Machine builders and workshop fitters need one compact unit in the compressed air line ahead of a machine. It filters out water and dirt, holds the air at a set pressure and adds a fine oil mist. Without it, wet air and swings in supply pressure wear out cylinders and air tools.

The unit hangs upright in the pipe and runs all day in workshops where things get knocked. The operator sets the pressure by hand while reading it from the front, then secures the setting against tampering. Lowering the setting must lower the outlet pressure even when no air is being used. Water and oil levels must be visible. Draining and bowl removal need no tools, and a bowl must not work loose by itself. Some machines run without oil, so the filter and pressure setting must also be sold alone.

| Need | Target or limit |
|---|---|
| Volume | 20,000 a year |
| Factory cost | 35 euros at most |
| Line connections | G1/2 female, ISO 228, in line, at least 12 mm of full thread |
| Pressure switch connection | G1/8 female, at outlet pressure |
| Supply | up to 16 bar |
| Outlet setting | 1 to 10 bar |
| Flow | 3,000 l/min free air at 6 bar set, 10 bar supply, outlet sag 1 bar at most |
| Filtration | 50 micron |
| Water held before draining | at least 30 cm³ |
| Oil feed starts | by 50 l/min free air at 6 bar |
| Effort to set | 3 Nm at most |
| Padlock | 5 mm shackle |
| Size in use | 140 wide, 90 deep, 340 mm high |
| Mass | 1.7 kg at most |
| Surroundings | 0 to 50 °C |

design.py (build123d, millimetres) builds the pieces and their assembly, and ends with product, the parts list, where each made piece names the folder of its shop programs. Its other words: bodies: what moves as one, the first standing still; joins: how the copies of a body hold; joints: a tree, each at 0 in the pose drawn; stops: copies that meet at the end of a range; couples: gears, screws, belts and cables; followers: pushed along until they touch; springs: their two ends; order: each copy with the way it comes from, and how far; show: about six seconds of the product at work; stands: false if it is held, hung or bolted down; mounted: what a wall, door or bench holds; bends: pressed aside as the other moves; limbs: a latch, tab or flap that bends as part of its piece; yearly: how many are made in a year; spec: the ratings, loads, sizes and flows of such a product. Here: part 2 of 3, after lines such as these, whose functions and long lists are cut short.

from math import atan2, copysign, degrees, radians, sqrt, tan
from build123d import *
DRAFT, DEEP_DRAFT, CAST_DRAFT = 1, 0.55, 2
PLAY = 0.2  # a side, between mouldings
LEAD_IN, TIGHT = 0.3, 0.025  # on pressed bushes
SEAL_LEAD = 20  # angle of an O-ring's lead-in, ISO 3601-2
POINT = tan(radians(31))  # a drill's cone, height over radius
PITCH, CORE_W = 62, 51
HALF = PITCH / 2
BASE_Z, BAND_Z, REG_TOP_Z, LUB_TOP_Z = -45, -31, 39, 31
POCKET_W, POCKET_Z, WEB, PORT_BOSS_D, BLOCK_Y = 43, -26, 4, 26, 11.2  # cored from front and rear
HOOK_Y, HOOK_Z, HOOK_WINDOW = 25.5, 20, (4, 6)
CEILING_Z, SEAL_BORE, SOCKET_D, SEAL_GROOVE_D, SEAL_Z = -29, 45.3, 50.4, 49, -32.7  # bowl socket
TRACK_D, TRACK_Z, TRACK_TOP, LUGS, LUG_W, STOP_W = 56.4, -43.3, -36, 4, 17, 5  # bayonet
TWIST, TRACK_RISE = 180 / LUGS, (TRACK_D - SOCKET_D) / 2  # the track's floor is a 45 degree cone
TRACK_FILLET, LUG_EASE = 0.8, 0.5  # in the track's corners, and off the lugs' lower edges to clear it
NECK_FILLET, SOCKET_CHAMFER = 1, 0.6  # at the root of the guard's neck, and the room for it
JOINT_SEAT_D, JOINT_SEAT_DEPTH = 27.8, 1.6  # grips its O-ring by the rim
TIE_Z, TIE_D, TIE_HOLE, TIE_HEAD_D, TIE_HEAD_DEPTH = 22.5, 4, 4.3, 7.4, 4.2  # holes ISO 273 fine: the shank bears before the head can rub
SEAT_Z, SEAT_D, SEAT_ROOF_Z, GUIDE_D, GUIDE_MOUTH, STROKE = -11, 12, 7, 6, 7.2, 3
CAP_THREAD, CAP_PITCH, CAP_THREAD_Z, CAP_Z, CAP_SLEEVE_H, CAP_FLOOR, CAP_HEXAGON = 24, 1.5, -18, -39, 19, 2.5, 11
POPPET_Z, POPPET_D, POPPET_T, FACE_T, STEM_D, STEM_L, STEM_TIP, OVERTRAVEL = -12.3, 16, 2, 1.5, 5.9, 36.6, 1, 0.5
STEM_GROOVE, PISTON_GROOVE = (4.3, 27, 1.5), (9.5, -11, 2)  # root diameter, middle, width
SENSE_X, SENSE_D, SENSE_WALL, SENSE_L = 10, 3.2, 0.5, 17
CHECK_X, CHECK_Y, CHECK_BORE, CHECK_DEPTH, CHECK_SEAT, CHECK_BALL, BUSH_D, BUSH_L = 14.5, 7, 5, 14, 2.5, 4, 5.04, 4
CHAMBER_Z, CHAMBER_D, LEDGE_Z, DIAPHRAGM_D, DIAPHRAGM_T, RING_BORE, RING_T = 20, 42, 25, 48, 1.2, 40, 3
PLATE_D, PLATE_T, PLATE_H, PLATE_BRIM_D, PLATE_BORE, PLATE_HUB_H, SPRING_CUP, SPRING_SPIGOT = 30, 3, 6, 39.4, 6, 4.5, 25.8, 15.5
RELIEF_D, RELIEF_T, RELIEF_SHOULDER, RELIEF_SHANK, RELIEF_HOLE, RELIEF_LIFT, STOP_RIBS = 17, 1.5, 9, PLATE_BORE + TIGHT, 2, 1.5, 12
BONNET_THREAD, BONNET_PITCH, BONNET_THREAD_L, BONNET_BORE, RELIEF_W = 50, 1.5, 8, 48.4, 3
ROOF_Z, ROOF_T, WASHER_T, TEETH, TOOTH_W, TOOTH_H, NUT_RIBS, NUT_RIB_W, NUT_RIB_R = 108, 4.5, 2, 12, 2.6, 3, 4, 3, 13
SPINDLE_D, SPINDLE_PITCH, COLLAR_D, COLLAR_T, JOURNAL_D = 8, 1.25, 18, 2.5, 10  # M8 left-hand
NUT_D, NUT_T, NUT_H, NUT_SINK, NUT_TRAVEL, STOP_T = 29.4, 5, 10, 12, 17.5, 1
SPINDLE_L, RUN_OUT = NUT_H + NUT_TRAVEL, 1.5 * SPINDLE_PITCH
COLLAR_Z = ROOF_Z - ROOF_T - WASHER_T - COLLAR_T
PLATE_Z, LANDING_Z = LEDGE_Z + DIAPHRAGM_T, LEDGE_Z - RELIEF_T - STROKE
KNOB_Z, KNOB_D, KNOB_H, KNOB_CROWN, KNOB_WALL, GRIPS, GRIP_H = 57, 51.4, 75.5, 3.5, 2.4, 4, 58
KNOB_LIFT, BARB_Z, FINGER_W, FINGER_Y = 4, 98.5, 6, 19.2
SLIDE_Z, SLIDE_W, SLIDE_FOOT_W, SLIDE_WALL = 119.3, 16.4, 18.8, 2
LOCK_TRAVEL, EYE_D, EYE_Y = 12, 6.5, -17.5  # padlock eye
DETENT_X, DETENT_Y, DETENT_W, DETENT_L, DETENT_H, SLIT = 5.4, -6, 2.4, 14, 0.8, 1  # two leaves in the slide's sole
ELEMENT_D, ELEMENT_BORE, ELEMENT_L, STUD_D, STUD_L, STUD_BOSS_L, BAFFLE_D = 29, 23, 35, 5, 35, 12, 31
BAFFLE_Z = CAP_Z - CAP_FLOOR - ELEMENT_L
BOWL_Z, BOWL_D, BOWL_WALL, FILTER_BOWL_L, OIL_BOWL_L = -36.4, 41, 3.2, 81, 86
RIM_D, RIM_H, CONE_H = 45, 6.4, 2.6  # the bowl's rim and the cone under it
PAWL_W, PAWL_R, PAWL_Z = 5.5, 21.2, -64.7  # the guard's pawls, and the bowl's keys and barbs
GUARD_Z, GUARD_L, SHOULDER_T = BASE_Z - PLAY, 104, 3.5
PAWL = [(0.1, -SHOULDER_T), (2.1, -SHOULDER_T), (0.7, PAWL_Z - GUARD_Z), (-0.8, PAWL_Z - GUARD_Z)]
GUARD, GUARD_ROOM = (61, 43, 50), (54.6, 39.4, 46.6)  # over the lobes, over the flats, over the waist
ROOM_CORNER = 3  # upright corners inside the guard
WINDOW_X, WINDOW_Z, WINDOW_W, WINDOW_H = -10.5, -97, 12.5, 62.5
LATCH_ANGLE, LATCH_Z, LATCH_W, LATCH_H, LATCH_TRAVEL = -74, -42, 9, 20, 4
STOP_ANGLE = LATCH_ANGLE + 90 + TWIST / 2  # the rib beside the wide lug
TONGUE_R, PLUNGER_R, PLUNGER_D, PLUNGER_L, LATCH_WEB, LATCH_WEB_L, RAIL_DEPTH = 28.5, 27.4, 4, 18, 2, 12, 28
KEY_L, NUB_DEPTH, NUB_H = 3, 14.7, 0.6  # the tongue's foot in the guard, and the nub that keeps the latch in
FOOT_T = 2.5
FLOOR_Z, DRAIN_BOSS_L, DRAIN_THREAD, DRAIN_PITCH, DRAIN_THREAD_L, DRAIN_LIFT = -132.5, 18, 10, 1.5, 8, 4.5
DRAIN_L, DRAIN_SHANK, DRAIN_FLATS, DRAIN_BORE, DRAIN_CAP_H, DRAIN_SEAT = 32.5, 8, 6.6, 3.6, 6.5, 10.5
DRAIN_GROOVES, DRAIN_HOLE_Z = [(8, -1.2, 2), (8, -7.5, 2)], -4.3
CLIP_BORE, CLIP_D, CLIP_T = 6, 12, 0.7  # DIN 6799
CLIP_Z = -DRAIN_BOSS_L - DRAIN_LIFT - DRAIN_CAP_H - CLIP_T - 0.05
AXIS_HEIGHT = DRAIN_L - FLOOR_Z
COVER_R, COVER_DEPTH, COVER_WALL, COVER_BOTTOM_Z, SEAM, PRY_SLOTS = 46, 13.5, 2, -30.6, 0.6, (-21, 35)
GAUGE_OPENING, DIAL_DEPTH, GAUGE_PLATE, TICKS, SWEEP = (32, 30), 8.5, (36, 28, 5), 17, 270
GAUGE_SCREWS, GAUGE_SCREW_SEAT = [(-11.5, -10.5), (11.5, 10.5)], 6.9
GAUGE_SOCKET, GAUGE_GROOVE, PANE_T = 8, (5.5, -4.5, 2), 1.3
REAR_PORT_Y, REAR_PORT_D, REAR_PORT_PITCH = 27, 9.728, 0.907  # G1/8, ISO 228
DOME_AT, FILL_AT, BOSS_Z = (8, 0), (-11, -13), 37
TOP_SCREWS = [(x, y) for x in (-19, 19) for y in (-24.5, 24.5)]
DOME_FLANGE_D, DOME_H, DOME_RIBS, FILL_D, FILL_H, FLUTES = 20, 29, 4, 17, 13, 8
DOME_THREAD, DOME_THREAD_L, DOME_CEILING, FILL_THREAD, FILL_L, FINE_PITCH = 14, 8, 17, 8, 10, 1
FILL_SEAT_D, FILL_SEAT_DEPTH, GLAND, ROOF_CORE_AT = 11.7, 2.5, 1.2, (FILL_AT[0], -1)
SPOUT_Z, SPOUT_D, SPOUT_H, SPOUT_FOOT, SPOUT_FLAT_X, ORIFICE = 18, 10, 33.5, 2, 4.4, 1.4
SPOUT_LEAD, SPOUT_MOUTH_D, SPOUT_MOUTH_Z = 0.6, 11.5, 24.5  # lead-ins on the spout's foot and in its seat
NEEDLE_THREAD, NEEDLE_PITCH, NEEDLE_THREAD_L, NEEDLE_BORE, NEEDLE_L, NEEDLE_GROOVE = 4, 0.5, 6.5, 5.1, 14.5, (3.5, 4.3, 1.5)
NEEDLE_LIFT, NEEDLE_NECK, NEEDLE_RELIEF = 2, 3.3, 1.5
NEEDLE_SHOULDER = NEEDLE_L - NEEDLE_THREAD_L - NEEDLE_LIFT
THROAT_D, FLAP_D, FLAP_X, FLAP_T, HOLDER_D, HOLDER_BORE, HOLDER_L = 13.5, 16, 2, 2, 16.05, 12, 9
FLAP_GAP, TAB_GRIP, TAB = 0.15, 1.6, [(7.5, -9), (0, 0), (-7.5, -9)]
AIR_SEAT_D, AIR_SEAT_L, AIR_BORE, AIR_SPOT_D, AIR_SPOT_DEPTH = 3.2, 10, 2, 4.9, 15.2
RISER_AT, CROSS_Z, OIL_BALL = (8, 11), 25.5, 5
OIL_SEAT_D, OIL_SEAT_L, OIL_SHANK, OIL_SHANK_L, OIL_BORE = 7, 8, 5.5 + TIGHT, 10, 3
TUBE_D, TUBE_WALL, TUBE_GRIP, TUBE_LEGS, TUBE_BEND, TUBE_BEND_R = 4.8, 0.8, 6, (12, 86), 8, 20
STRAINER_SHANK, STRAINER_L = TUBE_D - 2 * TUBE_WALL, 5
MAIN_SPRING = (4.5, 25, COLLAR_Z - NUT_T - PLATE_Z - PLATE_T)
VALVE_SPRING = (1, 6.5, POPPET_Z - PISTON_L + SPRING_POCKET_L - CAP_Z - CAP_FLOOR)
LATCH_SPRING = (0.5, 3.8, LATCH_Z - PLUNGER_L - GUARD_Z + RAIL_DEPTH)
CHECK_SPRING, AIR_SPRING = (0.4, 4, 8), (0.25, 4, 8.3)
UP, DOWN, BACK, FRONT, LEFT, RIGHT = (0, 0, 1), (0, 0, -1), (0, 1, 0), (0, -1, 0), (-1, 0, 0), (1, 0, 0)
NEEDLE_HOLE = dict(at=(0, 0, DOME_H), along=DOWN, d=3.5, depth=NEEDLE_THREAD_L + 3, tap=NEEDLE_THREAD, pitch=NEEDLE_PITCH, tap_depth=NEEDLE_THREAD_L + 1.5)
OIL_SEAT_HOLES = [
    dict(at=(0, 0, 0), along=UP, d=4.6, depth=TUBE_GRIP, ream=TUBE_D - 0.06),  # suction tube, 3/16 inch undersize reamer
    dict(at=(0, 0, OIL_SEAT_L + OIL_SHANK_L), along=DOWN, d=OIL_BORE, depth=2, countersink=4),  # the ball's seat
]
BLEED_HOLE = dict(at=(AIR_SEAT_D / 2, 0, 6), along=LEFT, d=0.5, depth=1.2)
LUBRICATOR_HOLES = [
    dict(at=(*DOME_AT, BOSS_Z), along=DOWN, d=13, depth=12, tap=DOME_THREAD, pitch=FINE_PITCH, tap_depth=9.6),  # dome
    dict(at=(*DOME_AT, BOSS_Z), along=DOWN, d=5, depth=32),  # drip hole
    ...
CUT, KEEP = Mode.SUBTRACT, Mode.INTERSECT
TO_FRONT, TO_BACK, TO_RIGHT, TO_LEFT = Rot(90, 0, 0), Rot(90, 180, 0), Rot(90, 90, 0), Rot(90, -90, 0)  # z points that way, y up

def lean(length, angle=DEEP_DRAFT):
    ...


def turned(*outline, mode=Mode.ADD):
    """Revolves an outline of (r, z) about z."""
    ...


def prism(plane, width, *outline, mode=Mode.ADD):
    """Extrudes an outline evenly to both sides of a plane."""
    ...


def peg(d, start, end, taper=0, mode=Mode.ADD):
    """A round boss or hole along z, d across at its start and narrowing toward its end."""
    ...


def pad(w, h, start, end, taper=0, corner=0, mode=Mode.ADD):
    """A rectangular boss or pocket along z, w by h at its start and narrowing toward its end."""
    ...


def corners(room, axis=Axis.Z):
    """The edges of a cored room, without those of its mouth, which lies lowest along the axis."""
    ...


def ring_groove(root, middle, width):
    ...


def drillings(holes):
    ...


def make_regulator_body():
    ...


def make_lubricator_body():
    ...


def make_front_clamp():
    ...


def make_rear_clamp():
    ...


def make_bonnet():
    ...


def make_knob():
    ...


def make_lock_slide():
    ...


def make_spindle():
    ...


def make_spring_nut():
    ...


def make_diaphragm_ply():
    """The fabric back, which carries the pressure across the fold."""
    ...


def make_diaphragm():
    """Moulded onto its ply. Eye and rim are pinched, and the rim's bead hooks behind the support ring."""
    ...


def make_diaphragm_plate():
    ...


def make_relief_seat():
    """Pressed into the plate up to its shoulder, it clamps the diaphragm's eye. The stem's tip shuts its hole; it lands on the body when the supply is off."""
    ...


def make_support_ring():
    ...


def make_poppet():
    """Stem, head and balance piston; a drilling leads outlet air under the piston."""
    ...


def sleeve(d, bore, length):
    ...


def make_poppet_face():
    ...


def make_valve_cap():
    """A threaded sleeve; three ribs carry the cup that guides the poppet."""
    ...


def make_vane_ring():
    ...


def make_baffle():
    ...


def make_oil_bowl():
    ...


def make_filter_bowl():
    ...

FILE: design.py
def make_drain_stem():
    """Shut, its head lies on the bowl's floor. Screwed up, the upper O-ring leaves the bore and bares the cross hole; the lower one keeps the thread dry."""
    land, cap = DRAIN_SEAT - 0.3, -DRAIN_BOSS_L - DRAIN_LIFT
    with BuildPart() as stem:
        turned((0, 2.6), (6.6, 2), (6.6, 0), (0, 0))
        peg(land, 0, DRAIN_THREAD_L - DRAIN_BOSS_L + 0.5)
        peg(DRAIN_THREAD, 0, cap)
        peg(DRAIN_SHANK, cap, -DRAIN_L)
        for groove in (*DRAIN_GROOVES, (CLIP_BORE, CLIP_Z + CLIP_T / 2, CLIP_T + 0.05)):
            ring_groove(*groove)
        with GridLocations(DRAIN_FLATS + 4, 0, 2, 1):
            pad(4, 2 * DRAIN_SHANK, cap, -DRAIN_L, mode=CUT)
        peg(DRAIN_BORE, -DRAIN_L, -1, DEEP_DRAFT, mode=CUT)
        with Locations(TO_RIGHT, TO_LEFT), Locations((0, DRAIN_HOLE_Z)):
            peg(2.6, land / 2, 0, DRAFT, mode=CUT)
    return stem.part


def make_drain_cap():
    with BuildPart() as cap:
        peg(14, 0, -DRAIN_CAP_H, DRAFT)
        with PolarLocations(7, FLUTES):
            peg(2.6, 0, -DRAIN_CAP_H, DRAFT)
        with BuildPart(mode=CUT):
            peg(DRAIN_SHANK + 0.25, -DRAIN_CAP_H, 0, DEEP_DRAFT)
            pad(DRAIN_FLATS + 0.25, 2 * DRAIN_SHANK, -DRAIN_CAP_H, 0, DEEP_DRAFT, mode=KEEP)
    return cap.part


def guard_form(sizes, start, end, taper=0, inset=0, corner=0):
    """Two lobes between flats, and a round waist."""
    lobes, flats, waist = (size - 2 * inset for size in sizes)
    with BuildPart() as form:
        with BuildSketch(Plane.XY.offset(start)) as section:
            x, crown = flats / 2 - 0.3, flats / 2 + 0.2
            Polygon((x, -HALF), (crown, 0), (x, HALF), (-x, HALF), (-crown, 0), (-x, -HALF), align=None)
            Circle(lobes / 2, mode=KEEP)
            if corner:
                fillet([v for v in section.vertices() if abs(v.Y) > 1], corner)
        extrude(amount=end - start, taper=taper)
        peg(waist, start, end, taper)
    return form.part


def guard_room():
    """The guard's inside, rounded at the lobes, under the shoulder and along the boss for the latch's plunger"""
    with BuildPart() as room:
        add(guard_form(GUARD_ROOM, -GUARD_L, -SHOULDER_T, DEEP_DRAFT, corner=ROOM_CORNER))
        with PolarLocations(PLUNGER_R - 0.9, 1, LATCH_ANGLE):
            peg(7, -1, -RAIL_DEPTH - 2, DEEP_DRAFT, mode=CUT)
        fillet(room.edges(Select.NEW).sort_by(SortBy.LENGTH)[-2:], ROOM_CORNER)
        fillet(room.edges().group_by(Axis.Z)[-1], 1.5)
    return room.part


def latch_rail():
    """Tongue recess, keyhole rail and, below them, the closed bore that holds the latch's plunger"""
    with BuildPart() as rail:
        with PolarLocations(PLUNGER_R, 1, LATCH_ANGLE):
            peg(PLUNGER_D + 3 * PLAY, NECK_FILLET, -RAIL_DEPTH, DEEP_DRAFT)
            with Locations((2.5, 0)):
                pad(5, LATCH_WEB + 0.5, 0, -13.5, DEEP_DRAFT)
        with PolarLocations(TONGUE_R + 1.7, 1, LATCH_ANGLE):
            pad(4, LATCH_W + 3 * PLAY, 0, -KEY_L - LATCH_TRAVEL, DEEP_DRAFT)
    return rail.part


def make_guard():
    """The bowl's cone and the track's cone face each other, so the pressure squeezes the lugs and hardly bends the neck."""
    top, lug, pawl = BOWL_Z - GUARD_Z, TRACK_Z - GUARD_Z, PAWL_Z - GUARD_Z
    with BuildPart() as guard:
        with PolarLocations(TRACK_D / 2, LUGS, LATCH_ANGLE + TWIST):
            pad(16, LUG_W, 0, top, DEEP_DRAFT)
        turned((0, lug - SOCKET_D / 2), (TRACK_D / 2 - LUG_EASE, lug + TRACK_RISE - LUG_EASE),
               (TRACK_D / 2, lug + TRACK_RISE + 1.4 * LUG_EASE), (TRACK_D / 2, top), (0, top), mode=KEEP)
        with PolarLocations(TRACK_D / 2, 1, STOP_ANGLE):  # widens one lug, and meets the ends of the wide notch
            pad(16, STOP_W, 0, top, CAST_DRAFT)
        peg(TRACK_D - 2 * PLAY, 0, top, DEEP_DRAFT, mode=KEEP)
        with BuildPart() as shell:
            peg(PITCH, -GUARD_L, 0)
            peg(GUARD[2], 0, top, DEEP_DRAFT)
            fillet(shell.edges().filter_by(GeomType.CIRCLE).group_by(Axis.Z)[1].sort_by(SortBy.RADIUS)[0], NECK_FILLET)
            add(guard_form(GUARD, -GUARD_L, top), mode=KEEP)
        with PolarLocations(0, LUGS, LATCH_ANGLE + TWIST), PolarLocations(24.6, 3, -15, 30, endpoint=True):  # cored
            peg(2.6, top, top - 3.8, CAST_DRAFT, mode=CUT)
        add(guard_room(), mode=CUT)
        with BuildPart(mode=CUT) as seat:
            peg(BOWL_D + 3 * PLAY, top, -SHOULDER_T, DEEP_DRAFT)
            turned((0, top), (RIM_D / 2, top), (BOWL_D / 2, top - CONE_H), (0, top - CONE_H))
            fillet(seat.edges().filter_by(GeomType.CIRCLE).sort_by(Axis.Z)[1], 2)
        pad(PAWL_W + 3 * PLAY, 2 * PAWL_R + 3 * PLAY, top, -SHOULDER_T, DEEP_DRAFT, corner=0.5, mode=CUT)  # keyways
        with BuildPart():  # pawls
            with PolarLocations(PAWL_R, 2, 90):
                prism(Plane.XZ, PAWL_W, *PAWL)
            pad(PAWL_W, PITCH, -SHOULDER_T, pawl, DEEP_DRAFT, mode=KEEP)
        add(latch_rail(), mode=CUT)
        with PolarLocations(GUARD[0] / 2, 1, LATCH_ANGLE):
            prism(Plane.XY.offset(-NUB_DEPTH), 1.2, (-0.2, -2), (NUB_H, -1.2), (NUB_H, 1.2), (-0.2, 2))
        with Locations(TO_FRONT, TO_BACK), Locations((WINDOW_X, WINDOW_Z - GUARD_Z)):
            pad(WINDOW_W, WINDOW_H, HALF, 18, DRAFT, mode=CUT)
        with Locations(TO_FRONT, TO_BACK), Locations((0, WINDOW_Z - GUARD_Z)):  # level mark
            pad(9, 0.8, HALF, GUARD[0] / 2 - 0.6, mode=CUT)
    return guard.part


def make_foot_cap():
    with BuildPart() as cap:
        add(guard_form(GUARD_ROOM, 0, 3, DRAFT, inset=PLAY / 2, corner=ROOM_CORNER))
        add(guard_form(GUARD_ROOM, 0, 3, inset=1.6), mode=CUT)
        add(guard_form(GUARD, -FOOT_T, 0))
        chamfer(cap.faces().filter_by(Plane.XY).group_by(Axis.Z)[1].sort_by(SortBy.AREA)[0].outer_wire().edges(), 0.4)
        Hole(2)  # vent
    return cap.part


def make_latch():
    """x is the distance from the guard's axis less PLUNGER_R."""
    back, tongue, root = GUARD[0] / 2 + PLAY / 2 - PLUNGER_R, TONGUE_R - PLUNGER_R, GUARD_Z - LATCH_Z
    face, relief, hook = back + 2, back + NUB_H + 0.1, root - NUB_DEPTH - 0.9
    with BuildPart() as latch:
        with BuildSketch(Plane.XZ):
            Polygon((tongue, 0), (tongue, root - KEY_L), (back, root - KEY_L), (back, hook + 6.6), (relief, hook + 5.8), (relief, hook),
                    (back, hook), (relief, -LATCH_H), (face, -LATCH_H), (face + 2.4, 3 - LATCH_H),
                    (face + 2.4, 4 - LATCH_H), (face + 0.6, 6.5 - LATCH_H), (face, 10 - LATCH_H), (face, 0), align=None)
        extrude(amount=LATCH_W / 2, taper=DEEP_DRAFT)
        mirror(about=Plane.XZ)
        peg(PLUNGER_D, root, -PLUNGER_L)
        with Locations((2, 0)):
            pad(4, LATCH_WEB, root, -LATCH_WEB_L)
        prism(Plane.YZ.offset(face), 0.4, (-2, -6), (2, -6), (0, -9.5), mode=CUT)  # dimple over the thumb ledge
    return latch.part


def cover_form(inset=0, size=None, middle=(REG_TOP_Z + COVER_BOTTOM_Z) / 2, start=0):
    """A block with the covers' curved front; z points forward from the body's face, y up."""
    w, h = size or (CORE_W, REG_TOP_Z - COVER_BOTTOM_Z)
    with BuildPart() as form:
        with Locations((0, middle)):
            pad(w - 2 * inset, h - 2 * inset, start, COVER_DEPTH + 1, DRAFT)
        with Locations(Pos(0, 0, COVER_DEPTH - COVER_R) * TO_FRONT):
            peg(2 * (COVER_R - inset), -PITCH, PITCH, mode=KEEP)
    return form.part


def cover_shell():
    x, catch = POCKET_W / 2, HOOK_Y + HOOK_WINDOW[0] / 2 - HALF - PLAY
    with BuildPart() as cover:
        add(cover_form())
        fillet(cover.faces().filter_by(GeomType.CYLINDER).edges(), 0.8)
        with BuildPart(mode=CUT):  # seam in line with the top cover
            with Locations((0, LUB_TOP_Z)):
                pad(PITCH, SEAM, 0, COVER_DEPTH + 1)
            add(cover_form(SEAM), mode=CUT)
        with BuildPart(mode=CUT) as room:
            add(cover_form(COVER_WALL))
            fillet(corners(room), COVER_WALL / 2)
        with BuildPart(mode=Mode.PRIVATE) as hook:
            prism(Plane.XZ, HOOK_WINDOW[1], (-1.7, 7), (0.5, 7), (0.4, 0), (-0.3, 0), (-0.3, catch), (0.35, catch), (0.35, catch - 0.6),
                  (-0.6, catch - 3), (-1.5, catch - 3))
            pad(6, HOOK_WINDOW[1] - 2 * PLAY, 7, catch - 3, DEEP_DRAFT, mode=KEEP)
        with GridLocations(0, 2 * HOOK_Z, 1, 2), PolarLocations(x, 2):
            add(hook.part)
    return cover.part


def make_plain_cover():
    with BuildPart() as cover:
        add(cover_shell())
        with Locations(*[(x, z) for x in (-CORE_W / 2, CORE_W / 2) for z in PRY_SLOTS]):
            pad(2.4, 4.5, 0, 1.2, mode=CUT)
    return cover.part


def make_gauge_cover():
    w, h = GAUGE_OPENING
    with BuildPart() as cover:
        add(cover_shell())
        with BuildPart():
            add(cover_form(COVER_WALL / 2))
            pad(PITCH, h + 4 * COVER_WALL, COVER_DEPTH, DIAL_DEPTH - COVER_WALL, mode=KEEP)
            with BuildPart(mode=CUT) as bays:  # above and below the gauge's frame
                add(cover_form(COVER_WALL))
                pad(PITCH, h + 2 * COVER_WALL, COVER_DEPTH, 0, DRAFT, mode=CUT)
                fillet(bays.edges(Select.NEW).filter_by(GeomType.ELLIPSE), COVER_WALL / 2)
        pad(PITCH, h + PLAY, COVER_DEPTH + 1, DIAL_DEPTH, DRAFT, mode=CUT)
        pad(w + PLAY, h + PLAY, COVER_DEPTH + 1, 0, DRAFT, mode=CUT)
    return cover.part


def make_gauge_window():
    size, (w, h, seat) = [side - 2 * PLAY for side in GAUGE_OPENING], GAUGE_PLATE
    with BuildPart() as window:
        add(cover_form(0, size, 0, seat))
        pad(w, h, seat, DIAL_DEPTH - COVER_WALL, DRAFT)  # ears behind the cover
        with BuildPart(mode=CUT) as room:
            add(cover_form(PANE_T, size, 0, seat))
            fillet(corners(room), PANE_T / 2)
    return window.part


def make_top_cover():
    high, wall, r = REG_TOP_Z - LUB_TOP_Z, 2.2, HALF - 1
    with BuildPart() as cover:
        pad(CORE_W, PITCH, 0, high, DRAFT)
        peg(PITCH - 1, 0, high, DRAFT)
        with BuildSketch(Plane.XZ):  # shallow crown
            with BuildLine():
                base = Polyline((0, high + 1.2), (0, high), (r, high))
                TangentArc(base @ 0, base @ 1, tangent=(1, 0))
            make_face()
        revolve(axis=Axis.Z)
        with BuildPart(mode=CUT) as room:
            pad(CORE_W - 2 * wall, PITCH - 2 * wall, 0, high - 2, DRAFT)
            peg(PITCH - 1 - 2 * wall, 0, high - 2, DRAFT)
            with Locations(*[(x + copysign(2, x), y + copysign(2, y)) for x, y in TOP_SCREWS]):
                pad(13, 13, high, 0, DRAFT, corner=4.5, mode=CUT)
            fillet(room.edges(Select.NEW).filter_by_position(Axis.Z, 1, high - 3), 1.5)  # beside the screw bosses
            fillet(room.edges().group_by(Axis.Z)[-1], wall / 2)
        for at, d in ((DOME_AT, DOME_FLANGE_D), (FILL_AT, FILL_D)):
            with Locations(at):
                peg(d + 0.9, 0, high + 2, DRAFT, mode=CUT)
        with Locations(*TOP_SCREWS):  # ISO 10642 M4
            turned((0, 0), (2.3, 0), (2.2, high - 2.3), (4.6, high + 0.1), (4.7, high + 1), (0, high + 1), mode=CUT)
    return cover.part


def dome_blank():
    r, flange, thread = DOME_THREAD / 2, DOME_FLANGE_D / 2, DOME_H - NEEDLE_THREAD_L
    with BuildPart() as dome:
        turned((5.2, -DOME_THREAD_L), (r, -DOME_THREAD_L), (r, GLAND), (8.9, GLAND), (8.95, 0), (flange, 0), (flange - 0.1, 2.8), (7.7, 2.8), (7.5, 15),
               (6, 18), (5.7, DOME_H), (0, DOME_H), (0, DOME_CEILING), (4.2, DOME_CEILING), (4.6, 14.5), (5, 13))
        fillet(dome.edges().sort_by(Axis.Z)[-1], 0.8)
        with PolarLocations(6.1, DOME_RIBS):  # grip
            pad(2.4, 2.2, 14.8, DOME_H, DEEP_DRAFT)
        peg(NEEDLE_HOLE["d"] - 0.1, DOME_H, thread, DEEP_DRAFT, mode=CUT)
        peg(NEEDLE_BORE, DOME_CEILING, thread, DEEP_DRAFT, mode=CUT)
        peg(NEEDLE_BORE + 0.6, DOME_CEILING, DOME_CEILING + 1, 25, mode=CUT)  # leads the O-ring in
    return dome.part


def make_sight_dome():
    with BuildPart() as dome:
        add(dome_blank())
        add(drillings([NEEDLE_HOLE]), mode=CUT)
    return dome.part


def make_drip_spout():
    """Stands in the body with an O-ring round its foot. Oil rises outside it, passes the needle in its roof and drips inside"""
    r, flange, top = SPOUT_D / 2 - GLAND, (SPOUT_D - PLAY) / 2, SPOUT_H
    with BuildPart() as spout:
        turned((2.8, 0), (r - lean(SPOUT_LEAD, SEAL_LEAD), 0), (r, SPOUT_LEAD), (r, SPOUT_FOOT),
               (flange, SPOUT_FOOT), (flange, SPOUT_FOOT + 1.5), (r + 0.1, SPOUT_FOOT + 1.5), (r - 0.2, top),
               (ORIFICE / 2, top), (ORIFICE / 2 + 0.05, top - 4.5), (1.4, top - 4.5), (1.85, top - 3.7), (1.9, top - 2.5), (2.5, top - 2.5))
        fillet(spout.faces().sort_by(Axis.Z)[1].edges().filter_by(GeomType.CIRCLE), 0.2)  # both edges of the lead-in
        with Locations((SPOUT_FLAT_X + 1, 0)):  # a flat on the flange keeps the gate's vestige off the bore
            pad(2, SPOUT_D, 0, top, mode=CUT)
        with PolarLocations(2.9, 4):  # the dome's ceiling stands just over these
            pad(1.1, 1.6, top, BOSS_Z + DOME_CEILING - SPOUT_Z - 2 * PLAY)
    return spout.part


NEEDLE = [(0.55, -3), (ORIFICE / 2, 0), (1.2, 0.5), (1.2, 2.5), (2.1, 2.5), (2.45, 2.8), (2.45, NEEDLE_SHOULDER)]  # metering taper, shut-off cone, piston
NEEDLE_SLOT = (1, 1)  # width, depth


def make_oil_needle():
    """Goes in from inside the dome: its piston can't pass the thread, and stops it with the O-ring still in the bore."""
    with BuildPart() as needle:
        turned((0, NEEDLE[0][1]), *NEEDLE, (0, NEEDLE_SHOULDER))
        peg(NEEDLE_NECK, NEEDLE_SHOULDER, NEEDLE_L)
        peg(NEEDLE_THREAD, NEEDLE_SHOULDER + NEEDLE_RELIEF, NEEDLE_L)
        ring_groove(*NEEDLE_GROOVE)
        pad(2 * NEEDLE_THREAD, NEEDLE_SLOT[0], NEEDLE_L, NEEDLE_L - NEEDLE_SLOT[1], mode=CUT)
    return needle.part


def make_fill_plug():
    r, shoulder = FILL_THREAD / 2, GLAND - FILL_SEAT_DEPTH
    with BuildPart() as plug:
        peg(FILL_D, 0, FILL_H, DEEP_DRAFT)
        chamfer(plug.edges().sort_by(Axis.Z)[-1], 0.5)
        with PolarLocations(FILL_D / 2 + 1.5, FLUTES, 180 / FLUTES):
            peg(4.6, FILL_H, 0, DEEP_DRAFT, mode=CUT)
        turned((0, -FILL_L), (r, -FILL_L), (r, shoulder), (5.65, shoulder), (5.7, 0), (0, 0))
        turned((5.7, 0), (6.9, 0), (6.8, 10), (5.8, 10), mode=CUT)  # cored
        peg(3.6, -FILL_L, FILL_H - 3.5, DEEP_DRAFT, mode=CUT)
        pad(1.6, 8, FILL_H, FILL_H - 1.6, DRAFT, mode=CUT)
    return plug.part


def make_flow_flap():
    """Fills the holder's bore but for a hairline, so that a small flow already draws oil; it bends either way on its dovetail tab."""
    with BuildPart() as flap:
        with BuildSketch():
            Polygon(*TAB, align=None)
            Circle(FLAP_D / 2 - PLAY, mode=KEEP)
            Circle(HOLDER_BORE / 2 - FLAP_GAP)
        extrude(amount=FLAP_T)
    return flap.part


def bush(d, bore, length):
    with BuildPart() as piece:
        peg(d, 0, length)
        chamfer(piece.edges().sort_by(Axis.Z)[-1], LEAD_IN)
        Hole(bore / 2)
    return piece.part


def make_flap_holder():
    """Pressed hard onto the body's shoulder; a notch grips the flap's tab."""
    with BuildPart() as holder:
        add(bush(HOLDER_D, HOLDER_BORE, HOLDER_L))
        prism(Plane.XY.offset(HOLDER_L), 2 * TAB_GRIP, *TAB, mode=CUT)
    return holder.part


def make_sensing_tube():
    return sleeve(SENSE_D, SENSE_D - 2 * SENSE_WALL, SENSE_L)


def make_oil_seat():
    """Pressed in up to its shoulder; the check ball lies on it, and the suction tube hangs in it."""
    with BuildPart() as seat:
        add([bush(OIL_SEAT_D, OIL_BORE, OIL_SEAT_L), bush(OIL_SHANK, OIL_BORE, OIL_SEAT_L + OIL_SHANK_L)])
        add(drillings(OIL_SEAT_HOLES), mode=CUT)
    return seat.part


def make_suction_tube():
    """Bent toward the bowl's lowest point."""
    with BuildPart() as tube:
        with BuildLine(Plane.XZ):
            upper = Line((0, 0), (0, -TUBE_LEGS[0]))
            bend = JernArc(upper @ 1, upper % 1, TUBE_BEND_R, -TUBE_BEND)
            Line(bend @ 1, bend @ 1 + (bend % 1) * TUBE_LEGS[1])
        with BuildSketch():
            Circle(TUBE_D / 2)
            Circle(TUBE_D / 2 - TUBE_WALL, mode=CUT)
        sweep()
    return tube.part


def make_check_bush():
    return bush(BUSH_D, CHECK_SEAT, BUSH_L)


def make_air_seat():
    """Open in use. If the fill plug is taken out under pressure, the ball is blown onto it; a bleed hole resets it"""
    with BuildPart() as seat:
        add([bush(BUSH_D, AIR_BORE, BUSH_L), sleeve(AIR_SEAT_D, AIR_BORE, AIR_SEAT_L)])
        add(drillings([BLEED_HOLE]), mode=CUT)
    return seat.part


def make_oil_strainer():
    with BuildPart() as strainer:
        peg(STRAINER_SHANK, 0, STRAINER_L)
        peg(TUBE_D + 1.2, 0, -STRAINER_L)
    return strainer.part


def coil(wire, outer, length):
    return sleeve(outer, outer - 2 * wire, length)


def make_main_spring():
    return coil(*MAIN_SPRING)


def make_valve_spring():
    return coil(*VALVE_SPRING)


def make_latch_spring():
    return coil(*LATCH_SPRING)


def make_air_spring():
    return coil(*AIR_SPRING)


def make_check_spring():
    return coil(*CHECK_SPRING)


# Bought parts


def make_gauge():
    with BuildPart() as gauge:
        pad(*GAUGE_PLATE[:2], 0, GAUGE_PLATE[2])
        pad(28.6, 26.6, 0, DIAL_DEPTH, corner=0.5)
        peg(GAUGE_SOCKET - 0.1, 0, -8)
        ring_groove(*GAUGE_GROOVE)
        peg(2, -8, 0, mode=CUT)
        peg(1.6, DIAL_DEPTH, DIAL_DEPTH - 4, mode=CUT)
        with PolarLocations(8.5, TICKS, 90 - SWEEP / 2, SWEEP, endpoint=True):
            pad(2.4, 0.5, DIAL_DEPTH, DIAL_DEPTH - 0.3, mode=CUT)
        with Locations(*GAUGE_SCREWS):
            peg(2.4, 0, DIAL_DEPTH, mode=CUT)
            peg(4.4, GAUGE_SCREW_SEAT, DIAL_DEPTH, mode=CUT)
    return gauge.part


def make_gauge_pointer():
    with BuildPart() as pointer:
        peg(1.5, -4, 0.5)
        peg(4.4, 0.5, 1.5)
        prism(Plane.XY.offset(0.9), 0.6, (-7, -1.5), (11.5, -0.3), (11.5, 0.3), (-7, 1.5))
    return pointer.part


def make_o_ring(bore, cord):
    with BuildPart() as ring:
        Torus((bore + cord) / 2, cord / 2)
    return ring.part


def make_drain_clip():
    with BuildPart() as clip:
        add(sleeve(CLIP_D, CLIP_BORE, CLIP_T))
        with Locations((CLIP_D / 2, 0)):
            pad(CLIP_D, 5.3, 0, CLIP_T, mode=CUT)
    return clip.part


def make_ball(d):
    with BuildPart() as ball:
        Sphere(d / 2)
    return ball.part


def socket_screw(d, length, head, key):
    """head: its outline (r, z) from the shank to the top."""
    top = head[-1][1]
    with BuildPart() as screw:
        turned((0, -length), (d / 2, -length), *head, (0, top))
        with BuildSketch(Plane.XY.offset(top)):
            RegularPolygon(key / 2, 6, major_radius=False)
        extrude(amount=-0.7 * key, mode=CUT)
    return screw.part


def make_tie_screw():
    return socket_screw(TIE_D, 55, [(2, 0), (3.5, 0), (3.5, 4)], 3)


def make_cover_screw():
    return socket_screw(4, 14, [(2, -2.48), (4.48, 0)], 2.5)


def make_gauge_screw():
    return socket_screw(2, 12, [(1, 0), (1.9, 0), (1.9, 2)], 1.5)


def make_rear_plug():
    return socket_screw(REAR_PORT_D, 8, [(REAR_PORT_D / 2, 0), (7, 0), (7, 3)], 5)


def make_stud():
    with BuildPart() as stud:
        peg(STUD_D, 0, -STUD_L)
    return stud.part


def make_stop_screw():
    return socket_screw(4, 8, [(2, 0), (3.5, 0), (3.5, 4)], 3)


def level(z, module=0, x=0, y=0):
    """A point of the regulator (0) or the lubricator (1)."""
    return [module * PITCH + x, y, AXIS_HEIGHT + z]


def at(*place, **more):
    return Pos(*level(*place, **more))


def at_latch(z, module):
    return at(z, module) * Rot(0, 0, LATCH_ANGLE) * Pos(PLUNGER_R, 0, 0)


CHECKS = [(0, CHECK_X, CHECK_Y), (1, -CHECK_X, CHECK_Y)]
CHECK_BALL_Z = CEILING_Z + CHECK_DEPTH + (CHECK_BORE - CHECK_SEAT) / 2 * POINT - sqrt(CHECK_BALL**2 - CHECK_SEAT**2) / 2
AIR_TRAVEL = CHECK_BALL_Z - CEILING_Z - AIR_SEAT_L - sqrt(CHECK_BALL**2 - AIR_BORE**2) / 2
TUBE = at(CEILING_Z - OIL_SEAT_L + TUBE_GRIP, 1, *RISER_AT) * Rot(0, 0, degrees(atan2(RISER_AT[1], RISER_AT[0])))
TUBE_END = TUBE * Pos(-TUBE_BEND_R, 0, -TUBE_LEGS[0]) * Rot(0, TUBE_BEND, 0) * Pos(TUBE_BEND_R, 0, -TUBE_LEGS[1])
OIL_BALL_Z = CEILING_Z + OIL_SHANK_L - OIL_SEAT_HOLES[1]["countersink"] / 2 + OIL_BALL / sqrt(2)
NEEDLE_Z = SPOUT_Z + SPOUT_H
FACE = at(0, y=-HALF) * TO_FRONT

if __name__ == "__main__":
    guard, latch, latch_spring, bowl_seal = make_guard(), make_latch(), make_latch_spring(), make_o_ring(RIM_D, 2.5)
    tie_screw, cover_screw, gauge_screw = make_tie_screw(), make_cover_screw(), make_gauge_screw()
    assembly = Compound(children=[
        at(0) * make_regulator_body(),  # Regulator body-1
        at(CHAMBER_Z - SENSE_L, x=SENSE_X) * make_sensing_tube(),  # Sensing tube-1
        at(POPPET_Z) * make_poppet(),  # Poppet-1
        at(POPPET_Z) * make_poppet_face(),  # Poppet face-1
        at(POPPET_Z + STEM_GROOVE[1]) * make_o_ring(STEM_GROOVE[0], 1),  # Stem seal-1
        at(POPPET_Z + PISTON_GROOVE[1]) * make_o_ring(PISTON_GROOVE[0], 1.5),  # Piston seal-1
        at(CAP_Z + CAP_FLOOR) * make_valve_spring(),  # Valve spring-1
        at(CAP_Z) * make_valve_cap(),  # Valve cap-1
        at(CAP_Z) * make_vane_ring(),  # Vane ring-1
        at(CAP_Z - 1.25) * make_stud(),  # Stud-1
        at(BAFFLE_Z) * sleeve(ELEMENT_D, ELEMENT_BORE, ELEMENT_L),  # Filter element-1
        at(BAFFLE_Z) * make_baffle(),  # Baffle-1
        at(LEDGE_Z) * make_diaphragm(),  # Diaphragm-1
        at(LEDGE_Z) * make_diaphragm_ply(),  # Diaphragm ply-1
        at(LEDGE_Z - RELIEF_T) * make_relief_seat(),  # Relief seat-1
        at(PLATE_Z) * make_diaphragm_plate(),  # Diaphragm plate-1
        at(PLATE_Z) * make_support_ring(),  # Support ring-1
        at(PLATE_Z + PLATE_T) * make_main_spring(),  # Main spring-1
        at(COLLAR_Z) * make_spring_nut(),  # Spring nut-1
        at(COLLAR_Z) * make_spindle(),  # Spindle-1
        at(COLLAR_Z - SPINDLE_L - STOP_T) * sleeve(12, 4.3, STOP_T),  # Stop washer-1
        at(COLLAR_Z - SPINDLE_L - STOP_T) * Rot(180, 0, 0) * make_stop_screw(),  # Stop screw-1
        at(COLLAR_Z + COLLAR_T) * sleeve(20, 10.5, WASHER_T),  # Thrust washer-1
        at(REG_TOP_Z) * make_bonnet(),  # Bonnet-1
        at(KNOB_Z) * make_knob(),  # Knob-1
        at(SLIDE_Z) * make_lock_slide(),  # Lock slide-1
        FACE * make_gauge(),  # Gauge-1
        FACE * Pos(0, 0, DIAL_DEPTH) * Rot(0, 0, 90 + SWEEP / 2) * make_gauge_pointer(),  # Gauge pointer-1
        FACE * Pos(0, 0, GAUGE_GROOVE[1]) * make_o_ring(GAUGE_GROOVE[0], 1.5),  # Gauge seal-1
        *[FACE * Pos(x, y, GAUGE_SCREW_SEAT) * gauge_screw for x, y in GAUGE_SCREWS],  # Gauge screw
        FACE * make_gauge_window(),  # Gauge window-1
        FACE * make_gauge_cover(),  # Gauge cover-1
        at(0, y=REAR_PORT_Y) * TO_BACK * sleeve(13.5, 10, 1),  # Plug ring-1
        at(0, y=REAR_PORT_Y + 1) * TO_BACK * make_rear_plug(),  # Rear plug-1
        at(CHECK_BALL_Z, *CHECKS[0]) * make_ball(CHECK_BALL),  # Return ball-1
        at(CHECK_BALL_Z, *CHECKS[1]) * make_ball(CHECK_BALL),  # Air ball-1
        at(CEILING_Z + BUSH_L, *CHECKS[0]) * make_check_spring(),  # Check spring-1
        at(CEILING_Z + BUSH_L, *CHECKS[1]) * make_air_spring(),  # Air spring-1
        at(CEILING_Z, *CHECKS[0]) * make_check_bush(),  # Check bush-1
        at(CEILING_Z, *CHECKS[1]) * make_air_seat(),  # Air seat-1
        at(0, 1) * make_lubricator_body(),  # Lubricator body-1
        at(0, 1, FLAP_X) * TO_LEFT * make_flow_flap(),  # Flow flap-1
        at(0, 1, FLAP_X - HOLDER_L) * TO_RIGHT * make_flap_holder(),  # Flap holder-1
        at(CEILING_Z - OIL_SEAT_L, 1, *RISER_AT) * make_oil_seat(),  # Oil seat-1
        TUBE * make_suction_tube(),  # Suction tube-1
        TUBE_END * make_oil_strainer(),  # Oil strainer-1
        at(OIL_BALL_Z, 1, *RISER_AT) * make_ball(OIL_BALL),  # Oil ball-1
        at(CROSS_Z, 1, RISER_AT[0], HALF - 2.5) * make_ball(3),  # Plug ball-1
        at(SPOUT_Z + SPOUT_FOOT / 2, 1, *DOME_AT) * make_o_ring(7.5, 1.5),  # Spout seal-1
        at(SPOUT_Z, 1, *DOME_AT) * make_drip_spout(),  # Drip spout-1
        at(BOSS_Z, 1, *DOME_AT) * make_sight_dome(),  # Sight dome-1
        at(BOSS_Z + GLAND / 2, 1, *DOME_AT) * make_o_ring(DOME_THREAD, 1.5),  # Dome seal-1
        at(NEEDLE_Z, 1, *DOME_AT) * make_oil_needle(),  # Oil needle-1
        at(NEEDLE_Z + NEEDLE_GROOVE[1], 1, *DOME_AT) * make_o_ring(NEEDLE_GROOVE[0], 1),  # Needle seal-1
        at(BOSS_Z, 1, *FILL_AT) * make_fill_plug(),  # Fill plug-1
        at(BOSS_Z - FILL_SEAT_DEPTH + GLAND / 2, 1, *FILL_AT) * make_o_ring(FILL_THREAD, 1.5),  # Fill seal-1
        at(LUB_TOP_Z, 1) * make_top_cover(),  # Top cover-1
        *[at(REG_TOP_Z, 1, x, y) * cover_screw for x, y in TOP_SCREWS],  # Cover screw
        Pos(PITCH, 0, 0) * FACE * make_plain_cover(),  # Plain cover-1
        at(0, x=HALF - JOINT_SEAT_DEPTH / 2) * TO_RIGHT * make_o_ring(24, 2),  # Joint seal-1
        at(0, x=HALF, y=-HALF) * TO_FRONT * make_front_clamp(),  # Front clamp-1
        at(0, x=HALF, y=HALF) * TO_BACK * make_rear_clamp(),  # Rear clamp-1
        *[at(z, x=HALF, y=TIE_HEAD_DEPTH - HALF) * TO_FRONT * tie_screw for z in (TIE_Z, -TIE_Z)],  # Tie screw
        *[at(GUARD_Z, module) * guard for module in (0, 1)],  # Guard
        *[at_latch(LATCH_Z, module) * latch for module in (0, 1)],  # Latch
        *[at_latch(GUARD_Z - RAIL_DEPTH, module) * latch_spring for module in (0, 1)],  # Latch spring
        *[at(SEAL_Z, module) * bowl_seal for module in (0, 1)],  # Bowl seal
        at(BOWL_Z) * make_filter_bowl(),  # Filter bowl-1
        at(BOWL_Z, 1) * make_oil_bowl(),  # Oil bowl-1
        at(GUARD_Z - GUARD_L, 1) * make_foot_cap(),  # Foot cap-1
        at(FLOOR_Z) * make_drain_stem(),  # Drain stem-1
        *[at(FLOOR_Z + middle) * make_o_ring(root, 1.5) for root, middle, _ in DRAIN_GROOVES],  # Drain seal
        at(FLOOR_Z - DRAIN_BOSS_L - DRAIN_LIFT) * make_drain_cap(),  # Drain cap-1
        at(FLOOR_Z + CLIP_Z) * make_drain_clip(),  # Drain clip-1
    ])

GREY, PALE, BLUE, BLACK = "#d2d2d4 plastic", "#e6e7e8 plastic", "#2a96dc plastic", "#262423 plastic"
MADE = {
    ("aluminium A380", "#cfcdd0 paint"): ["Regulator body", "Lubricator body"],
    ("sintered steel", "blackened steel"): ["Front clamp", "Rear clamp", "Spring nut", "Diaphragm plate"],
    ("sintered bronze", "bronze"): ["Oil strainer"],
    ("PA6-GF30", BLACK): ["Bonnet"],
    ("PA6-GF30", GREY): ["Guard", "Foot cap", "Top cover"],
    ("ABS", PALE): ["Gauge cover", "Plain cover"],
    ("acetal (POM)", BLACK): ["Knob", "Valve cap", "Vane ring", "Baffle", "Support ring", "Drain stem"],
    ("acetal (POM)", BLUE): ["Lock slide", "Latch", "Fill plug", "Drain cap"],
    ("PA12", "clear"): ["Filter bowl", "Oil bowl", "Sight dome", "Drip spout"],  # a transparent grade
    ("PC", "clear"): ["Gauge window"],
    ("fabric", "white fabric"): ["Diaphragm ply"],
    ("aluminium 3003-H14", "aluminium"): ["Suction tube"],
    ("rubber NBR", "black rubber"): ["Diaphragm", "Poppet face", "Flow flap"],
    ("brass C360", "brass"): ["Poppet", "Check bush", "Air seat", "Flap holder", "Relief seat", "Oil seat"],
    ("brass C360", "nickel"): ["Oil needle"],
    ("brass C260", "brass"): ["Sensing tube"],
    ("cold-heading steel C10C", "zinc steel"): ["Spindle"],
    ("spring steel", "blackened steel"): ["Main spring"],
    ("stainless steel 304", "stainless steel"): ["Valve spring", "Latch spring", "Check spring", "Air spring"],
}


def thread(male, d, pitch, start, end):
    return {"male": male, "d": d, "pitch": pitch, "from": [0, 0, start], "to": [0, 0, end]}


THREADS = {
    "Regulator body": [thread(False, BONNET_THREAD, BONNET_PITCH, REG_TOP_Z - BONNET_PITCH, REG_TOP_Z - BONNET_THREAD_L), thread(False, CAP_THREAD, CAP_PITCH, CEILING_Z, CAP_THREAD_Z)],
    "Lubricator body": [{"male": False, "d": hole["tap"], "pitch": hole["pitch"], "from": hole["at"], "to": Vector(hole["at"]) - (0, 0, hole["tap_depth"])}
                        for hole in LUBRICATOR_HOLES if "pitch" in hole],
    "Bonnet": [thread(True, BONNET_THREAD, BONNET_PITCH, -BONNET_THREAD_L, 0)],
    "Valve cap": [thread(True, CAP_THREAD, CAP_PITCH, CAP_SLEEVE_H, 0), thread(False, STUD_D, 0.8, -STUD_BOSS_L, 0)],
    "Baffle": [thread(False, STUD_D, 0.8, STUD_BOSS_L, 0)],
    "Spindle": [thread(True, SPINDLE_D, SPINDLE_PITCH, -SPINDLE_L, -RUN_OUT)],  # left-hand, as is the nut's
    "Spring nut": [thread(False, SPINDLE_D, SPINDLE_PITCH, (SPINDLE_D - NUT_SINK) / 2, -NUT_H)],
    "Filter bowl": [thread(False, DRAIN_THREAD, DRAIN_PITCH, FLOOR_Z - BOWL_Z - DRAIN_BOSS_L, FLOOR_Z - BOWL_Z - DRAIN_BOSS_L + DRAIN_THREAD_L)],
    "Drain stem": [thread(True, DRAIN_THREAD, DRAIN_PITCH, -DRAIN_BOSS_L - DRAIN_LIFT, DRAIN_THREAD_L - DRAIN_BOSS_L)],
    "Sight dome": [thread(True, DOME_THREAD, FINE_PITCH, -DOME_THREAD_L, GLAND), thread(False, NEEDLE_THREAD, NEEDLE_PITCH, DOME_H, DOME_H - NEEDLE_THREAD_L)],
    "Oil needle": [thread(True, NEEDLE_THREAD, NEEDLE_PITCH, NEEDLE_SHOULDER + NEEDLE_RELIEF, NEEDLE_L)],
    "Fill plug": [thread(True, FILL_THREAD, FINE_PITCH, -FILL_L, GLAND - FILL_SEAT_DEPTH)],
}
GAUGE = "square plug-in pressure gauge 30, 0 to 16 bar, to stand 20 bar"
BOUGHT = {
    "Gauge": {"bought": GAUGE, "finish": "white plastic", "material": "brass", "grams": 24},  # brass works in a plastic case
    "Gauge pointer": {"bought": GAUGE, "finish": BLUE, "material": "brass", "grams": 0.2},
    "Filter element": {"bought": "filter element 29 x 23 x 35, porous polyethylene, 40 micron", "finish": "white plastic", "material": "HDPE", "grams": 5},
    "Rear plug": {"bought": "screw plug DIN908 G1/8, steel, hexagon socket 5", "material": "mild steel S235", "finish": "zinc steel", "grams": 7.1,
                  "threads": [thread(True, REAR_PORT_D, REAR_PORT_PITCH, 0, -8)]},
    "Plug ring": {"bought": "flat sealing ring DIN 7603 10 x 13.5 x 1, copper, for M10", "material": "copper", "finish": "copper", "grams": 0.6},
    "Return ball": {"bought": "valve ball 4, rubber NBR", "material": "rubber NBR", "finish": "black rubber", "grams": 0.04},
    **{name: {"bought": size, "material": "stainless steel 304", "finish": "stainless steel"} for name, size in {
        "Air ball": "BALL 4", "Oil ball": "BALL 5", "Plug ball": "BALL 3", "Stud": "ROD M5x35", "Drain clip": "DIN6799 6"}.items()},
    **{name: {"bought": f"ORING {size}", "material": "rubber NBR"} for name, size in {
        "Stem seal": "4.3x1", "Piston seal": "9.5x1.5", "Gauge seal": "5.5x1.5", "Dome seal": "14x1.5", "Needle seal": "3.5x1",
        "Spout seal": "7.5x1.5", "Fill seal": "8x1.5", "Joint seal": "24x2", "Bowl seal": "45x2.5", "Drain seal": "8x1.5"}.items()},
    "Stop washer": {"bought": "large washer ISO 7093, 4.3 x 12 x 1", "material": "mild steel S235", "finish": "zinc steel", "grams": 0.8},
    "Stop screw": {"bought": "ISO4762 M4x8"},
    "Thrust washer": {"bought": "ISO7089 M10"},
    "Gauge screw": {"bought": "ISO4762 M2x12"},
    "Cover screw": {"bought": "ISO10642 M4x14", "finish": "zinc steel"},
    "Tie screw": {"bought": "ISO4762 M4x55", "finish": "blackened steel"},  # tightened to 0.8 Nm
}


def joint(name, kind, on, point, span, axis=UP, **more):
    """A joint that moves the body of the same name."""
    return {"name": name, "type": kind, "on": on, "moves": name, "at": list(point), "axis": axis, "range": span, **more}


def stop(name, value, *between):
    return {"joint": name, "at": value, "between": between}


def spring(copy, lower, upper, foot, sizes):
    return {"copy": copy, "from": [lower, list(foot)], "to": [upper, Vector(foot) + (0, 0, sizes[2])]}


def put(copies, way=None, travel=0, **more):
    return {"put": copies.split(", "), **({"from": way, "travel": travel} if way else {}), **more}


TURNS = 360 * NUT_TRAVEL / SPINDLE_PITCH
FINGER_ROOT = SLIDE_Z - KNOB_Z - KNOB_WALL - 0.5
product = {
    "name": "Compressed air service unit G1/2",
    "yearly": 20000,
    "pieces": {**{name: {"folder": name.lower().replace(" ", "_"), "material": material, "finish": finish, **({"threads": THREADS[name]} if name in THREADS else {})}
                  for (material, finish), names in MADE.items() for name in names}, **BOUGHT},
    "stands": False,
    "mounted": ["Regulator body-1"],  # the pipes hold it at both ports

    "bodies": {
        "frame": ["Regulator body-1"],
        "spindle": ["Spindle-1", "Stop washer-1", "Stop screw-1"],
        "knob": ["Knob-1"],
        "lock": ["Lock slide-1"],
        "nut": ["Spring nut-1"],
        "diaphragm": ["Diaphragm plate-1", "Relief seat-1"],
        "poppet": ["Poppet-1", "Poppet face-1", "Stem seal-1", "Piston seal-1"],
        "pointer": ["Gauge pointer-1"],
        "filter bowl": ["Guard-1", "Filter bowl-1", "Latch spring-1"],
        "oil bowl": ["Guard-2", "Oil bowl-1", "Latch spring-2", "Foot cap-1"],
        "filter latch": ["Latch-1"],
        "oil latch": ["Latch-2"],
        "drain": ["Drain stem-1", "Drain seal-1", "Drain seal-2", "Drain cap-1", "Drain clip-1"],
        "needle": ["Oil needle-1", "Needle seal-1"],
        "fill plug": ["Fill plug-1", "Fill seal-1"],
        "return check": ["Return ball-1"],
        "air check": ["Air ball-1"],
        "oil check": ["Oil ball-1"],
    },
    "joins": [
        ["Sensing tube-1", "Regulator body-1", "press"], ["Check bush-1", "Regulator body-1", "press"], ["Air seat-1", "Lubricator body-1", "press"],
        ["Flap holder-1", "Lubricator body-1", "press"], ["Oil seat-1", "Lubricator body-1", "press"], ["Plug ball-1", "Lubricator body-1", "press"],
        ["Suction tube-1", "Oil seat-1", "press"], ["Relief seat-1", "Diaphragm plate-1", "press"], ["Diaphragm-1", "Diaphragm ply-1", "overmould"],
        ["Oil strainer-1", "Suction tube-1", "crimp"],
        ["Stop screw-1", "Spindle-1", "glue"],  # thread locker
        ["Poppet face-1", "Poppet-1", "glue"], ["Foot cap-1", "Guard-2", "weld"], ["Filter bowl-1", "Guard-1", "snap"], ["Oil bowl-1", "Guard-2", "snap"],
        ["Gauge cover-1", "Regulator body-1", "snap"], ["Plain cover-1", "Lubricator body-1", "snap"],
    ],
    "joints": [
        joint("spindle", "hinge", "frame", level(ROOF_Z - ROOF_T / 2), [-TURNS, 0], after={"knob": KNOB_LIFT}, holds_by=["Knob-1", "Bonnet-1"]),
        joint("knob", "slide", "spindle", level(ROOF_Z + 6), [0, KNOB_LIFT], holds_by=["Knob-1", "Bonnet-1"]),
        joint("lock", "slide", "knob", level(SLIDE_Z + 1), [0, LOCK_TRAVEL], FRONT, holds_by=["Lock slide-1", "Knob-1"]),
        joint("nut", "slide", "frame", level(COLLAR_Z - NUT_T / 2), [-NUT_TRAVEL, 0]),
        joint("diaphragm", "slide", "frame", level(LEDGE_Z), [-STROKE, RELIEF_LIFT], after={"knob": KNOB_LIFT, "spindle": -TURNS / 2}, holds_by="load"),
        joint("poppet", "slide", "frame", level(SEAT_ROOF_Z + 4), [-STROKE - OVERTRAVEL, 0]),
        joint("pointer", "hinge", "frame", level(0, y=-HALF - DIAL_DEPTH + 2), [0, SWEEP], BACK, holds_by="load"),
        # bayonets: at the far stop the lugs stand over the notches and the bowl pulls off downward
        joint("filter bowl", "hinge", "frame", level(TRACK_Z), [-TWIST, 0], after={"filter latch": -LATCH_TRAVEL}, holds_by=["Latch-1", "Regulator body-1"]),
        joint("oil bowl", "hinge", "frame", level(TRACK_Z, 1), [-TWIST, 0], after={"oil latch": -LATCH_TRAVEL}, holds_by=["Latch-2", "Lubricator body-1"]),
        joint("filter latch", "slide", "filter bowl", at_latch(GUARD_Z - 5, 0).position, [-LATCH_TRAVEL, 0]),
        joint("oil latch", "slide", "oil bowl", at_latch(GUARD_Z - 5, 1).position, [-LATCH_TRAVEL, 0]),
        joint("drain", "screw", "filter bowl", level(FLOOR_Z - DRAIN_THREAD_L), [0, 360 * DRAIN_LIFT / DRAIN_PITCH], pitch=DRAIN_PITCH),
        joint("needle", "screw", "frame", level(BOSS_Z + DOME_H - 2, 1, *DOME_AT), [0, 360 * NEEDLE_LIFT / NEEDLE_PITCH], pitch=NEEDLE_PITCH, holds_by=["Needle seal-1", "Sight dome-1"]),
        joint("fill plug", "screw", "frame", level(BOSS_Z - 6, 1, *FILL_AT), [0, 360 * FILL_L / FINE_PITCH], pitch=FINE_PITCH, comes_out=True),
        joint("return check", "slide", "frame", level(CHECK_BALL_Z, *CHECKS[0]), [-1.5, 0], holds_by="load"),  # lifts until its spring balances the flow
        joint("air check", "slide", "frame", level(CHECK_BALL_Z, *CHECKS[1]), [-AIR_TRAVEL, 0], holds_by="load"),
        joint("oil check", "slide", "frame", level(OIL_BALL_Z, 1, *RISER_AT), [0, 1], holds_by="load"),
    ],
    "limbs": [
        *[{"name": name, "of": "Knob-1", "box": [[-4, min(17 * s, 22 * s), BARB_Z - KNOB_Z - 3], [4, max(17 * s, 22 * s), FINGER_ROOT]],
           "at": level(KNOB_Z + FINGER_ROOT, y=s * (FINGER_Y + 1)), "axis": [s, 0, 0], "range": [0, 2.3]} for name, s in (("rear finger", 1), ("front finger", -1))],
        *[{"name": name, "of": f"Latch-{module + 1}", "box": [[2.5, -5, -LATCH_H - 1], [9, 5, -LATCH_WEB_L - 0.1]], "range": [0, 4],
           "at": (at_latch(LATCH_Z - LATCH_WEB_L, module) * Pos(4.3, 0, 0)).position, "axis": Vector(FRONT).rotate(Axis.Z, LATCH_ANGLE)}
          for module, name in enumerate(("filter latch hook", "oil latch hook"))],
        *[{"name": name, "of": "Lock slide-1", "box": [[x - (DETENT_W + SLIT) / 2, DETENT_Y - DETENT_L + 0.1, -1], [x + (DETENT_W + SLIT) / 2, DETENT_Y + 1.5 * SLIT, 3]],
           "at": level(SLIDE_Z + SLIDE_WALL / 2, 0, x, DETENT_Y - DETENT_L), "axis": RIGHT, "range": [0, 3]} for name, x in (("left detent", -DETENT_X), ("right detent", DETENT_X))],
        {"name": "flap", "of": "Flow flap-1", "box": [[-6, -3.2, -1], [6, 6, 3]], "at": level(-3.2, 1, FLAP_X - FLAP_T / 2), "axis": BACK, "range": [0, 60]},
    ],
    "stops": [
        stop("nut", 0, "Spring nut-1", "Spindle-1"), stop("nut", -NUT_TRAVEL, "Spring nut-1", "Stop washer-1"),
        stop("knob", 0, "Knob-1", "Bonnet-1"), stop("knob", KNOB_LIFT, "front finger", "Bonnet-1"),
        stop("lock", 0, "Lock slide-1", "Spindle-1"), stop("lock", LOCK_TRAVEL, "Lock slide-1", "Spindle-1"),
        stop("poppet", 0, "Poppet face-1", "Regulator body-1"), stop("poppet", -STROKE - OVERTRAVEL, "Poppet-1", "Valve cap-1"),
        stop("diaphragm", -STROKE, "Relief seat-1", "Regulator body-1"), stop("diaphragm", RELIEF_LIFT, "Diaphragm plate-1", "Bonnet-1"),
        stop("air check", -AIR_TRAVEL, "Air ball-1", "Air seat-1"),
        stop("filter bowl", 0, "Guard-1", "Regulator body-1"), stop("filter bowl", -TWIST, "Guard-1", "Regulator body-1"),
        stop("oil bowl", 0, "Guard-2", "Lubricator body-1"), stop("oil bowl", -TWIST, "Guard-2", "Lubricator body-1"),
        stop("needle", 0, "Oil needle-1", "Drip spout-1"), stop("needle", 360 * NEEDLE_LIFT / NEEDLE_PITCH, "Oil needle-1", "Sight dome-1"),
        stop("filter latch", 0, "Latch-1", "Regulator body-1"), stop("filter latch", -LATCH_TRAVEL, "Latch-1", "Guard-1"),
        stop("oil latch", 0, "Latch-2", "Lubricator body-1"), stop("oil latch", -LATCH_TRAVEL, "Latch-2", "Guard-2"),
        stop("drain", 0, "Drain stem-1", "Filter bowl-1"), stop("drain", 360 * DRAIN_LIFT / DRAIN_PITCH, "Drain cap-1", "Filter bowl-1"),
    ],
    "couples": [{"follows": "nut", "drive": "spindle", "ratio": SPINDLE_PITCH / 360, "left": True, "between": ["Spring nut-1", "Spindle-1"]}],
    "followers": [
        {"joint": "poppet", "between": ["Poppet-1", "Relief seat-1"], "toward": 1},
        {"joint": "rear finger", "between": ["rear finger", "Bonnet-1"], "toward": -1},
        {"joint": "front finger", "between": ["front finger", "Bonnet-1"], "toward": -1},
        {"joint": "left detent", "between": ["left detent", "Knob-1"], "toward": -1},
        {"joint": "right detent", "between": ["right detent", "Knob-1"], "toward": -1},
    ],
    "bends": [[layer, clamp] for layer in ("Diaphragm-1", "Diaphragm ply-1") for clamp in ("Diaphragm plate-1", "Relief seat-1")],
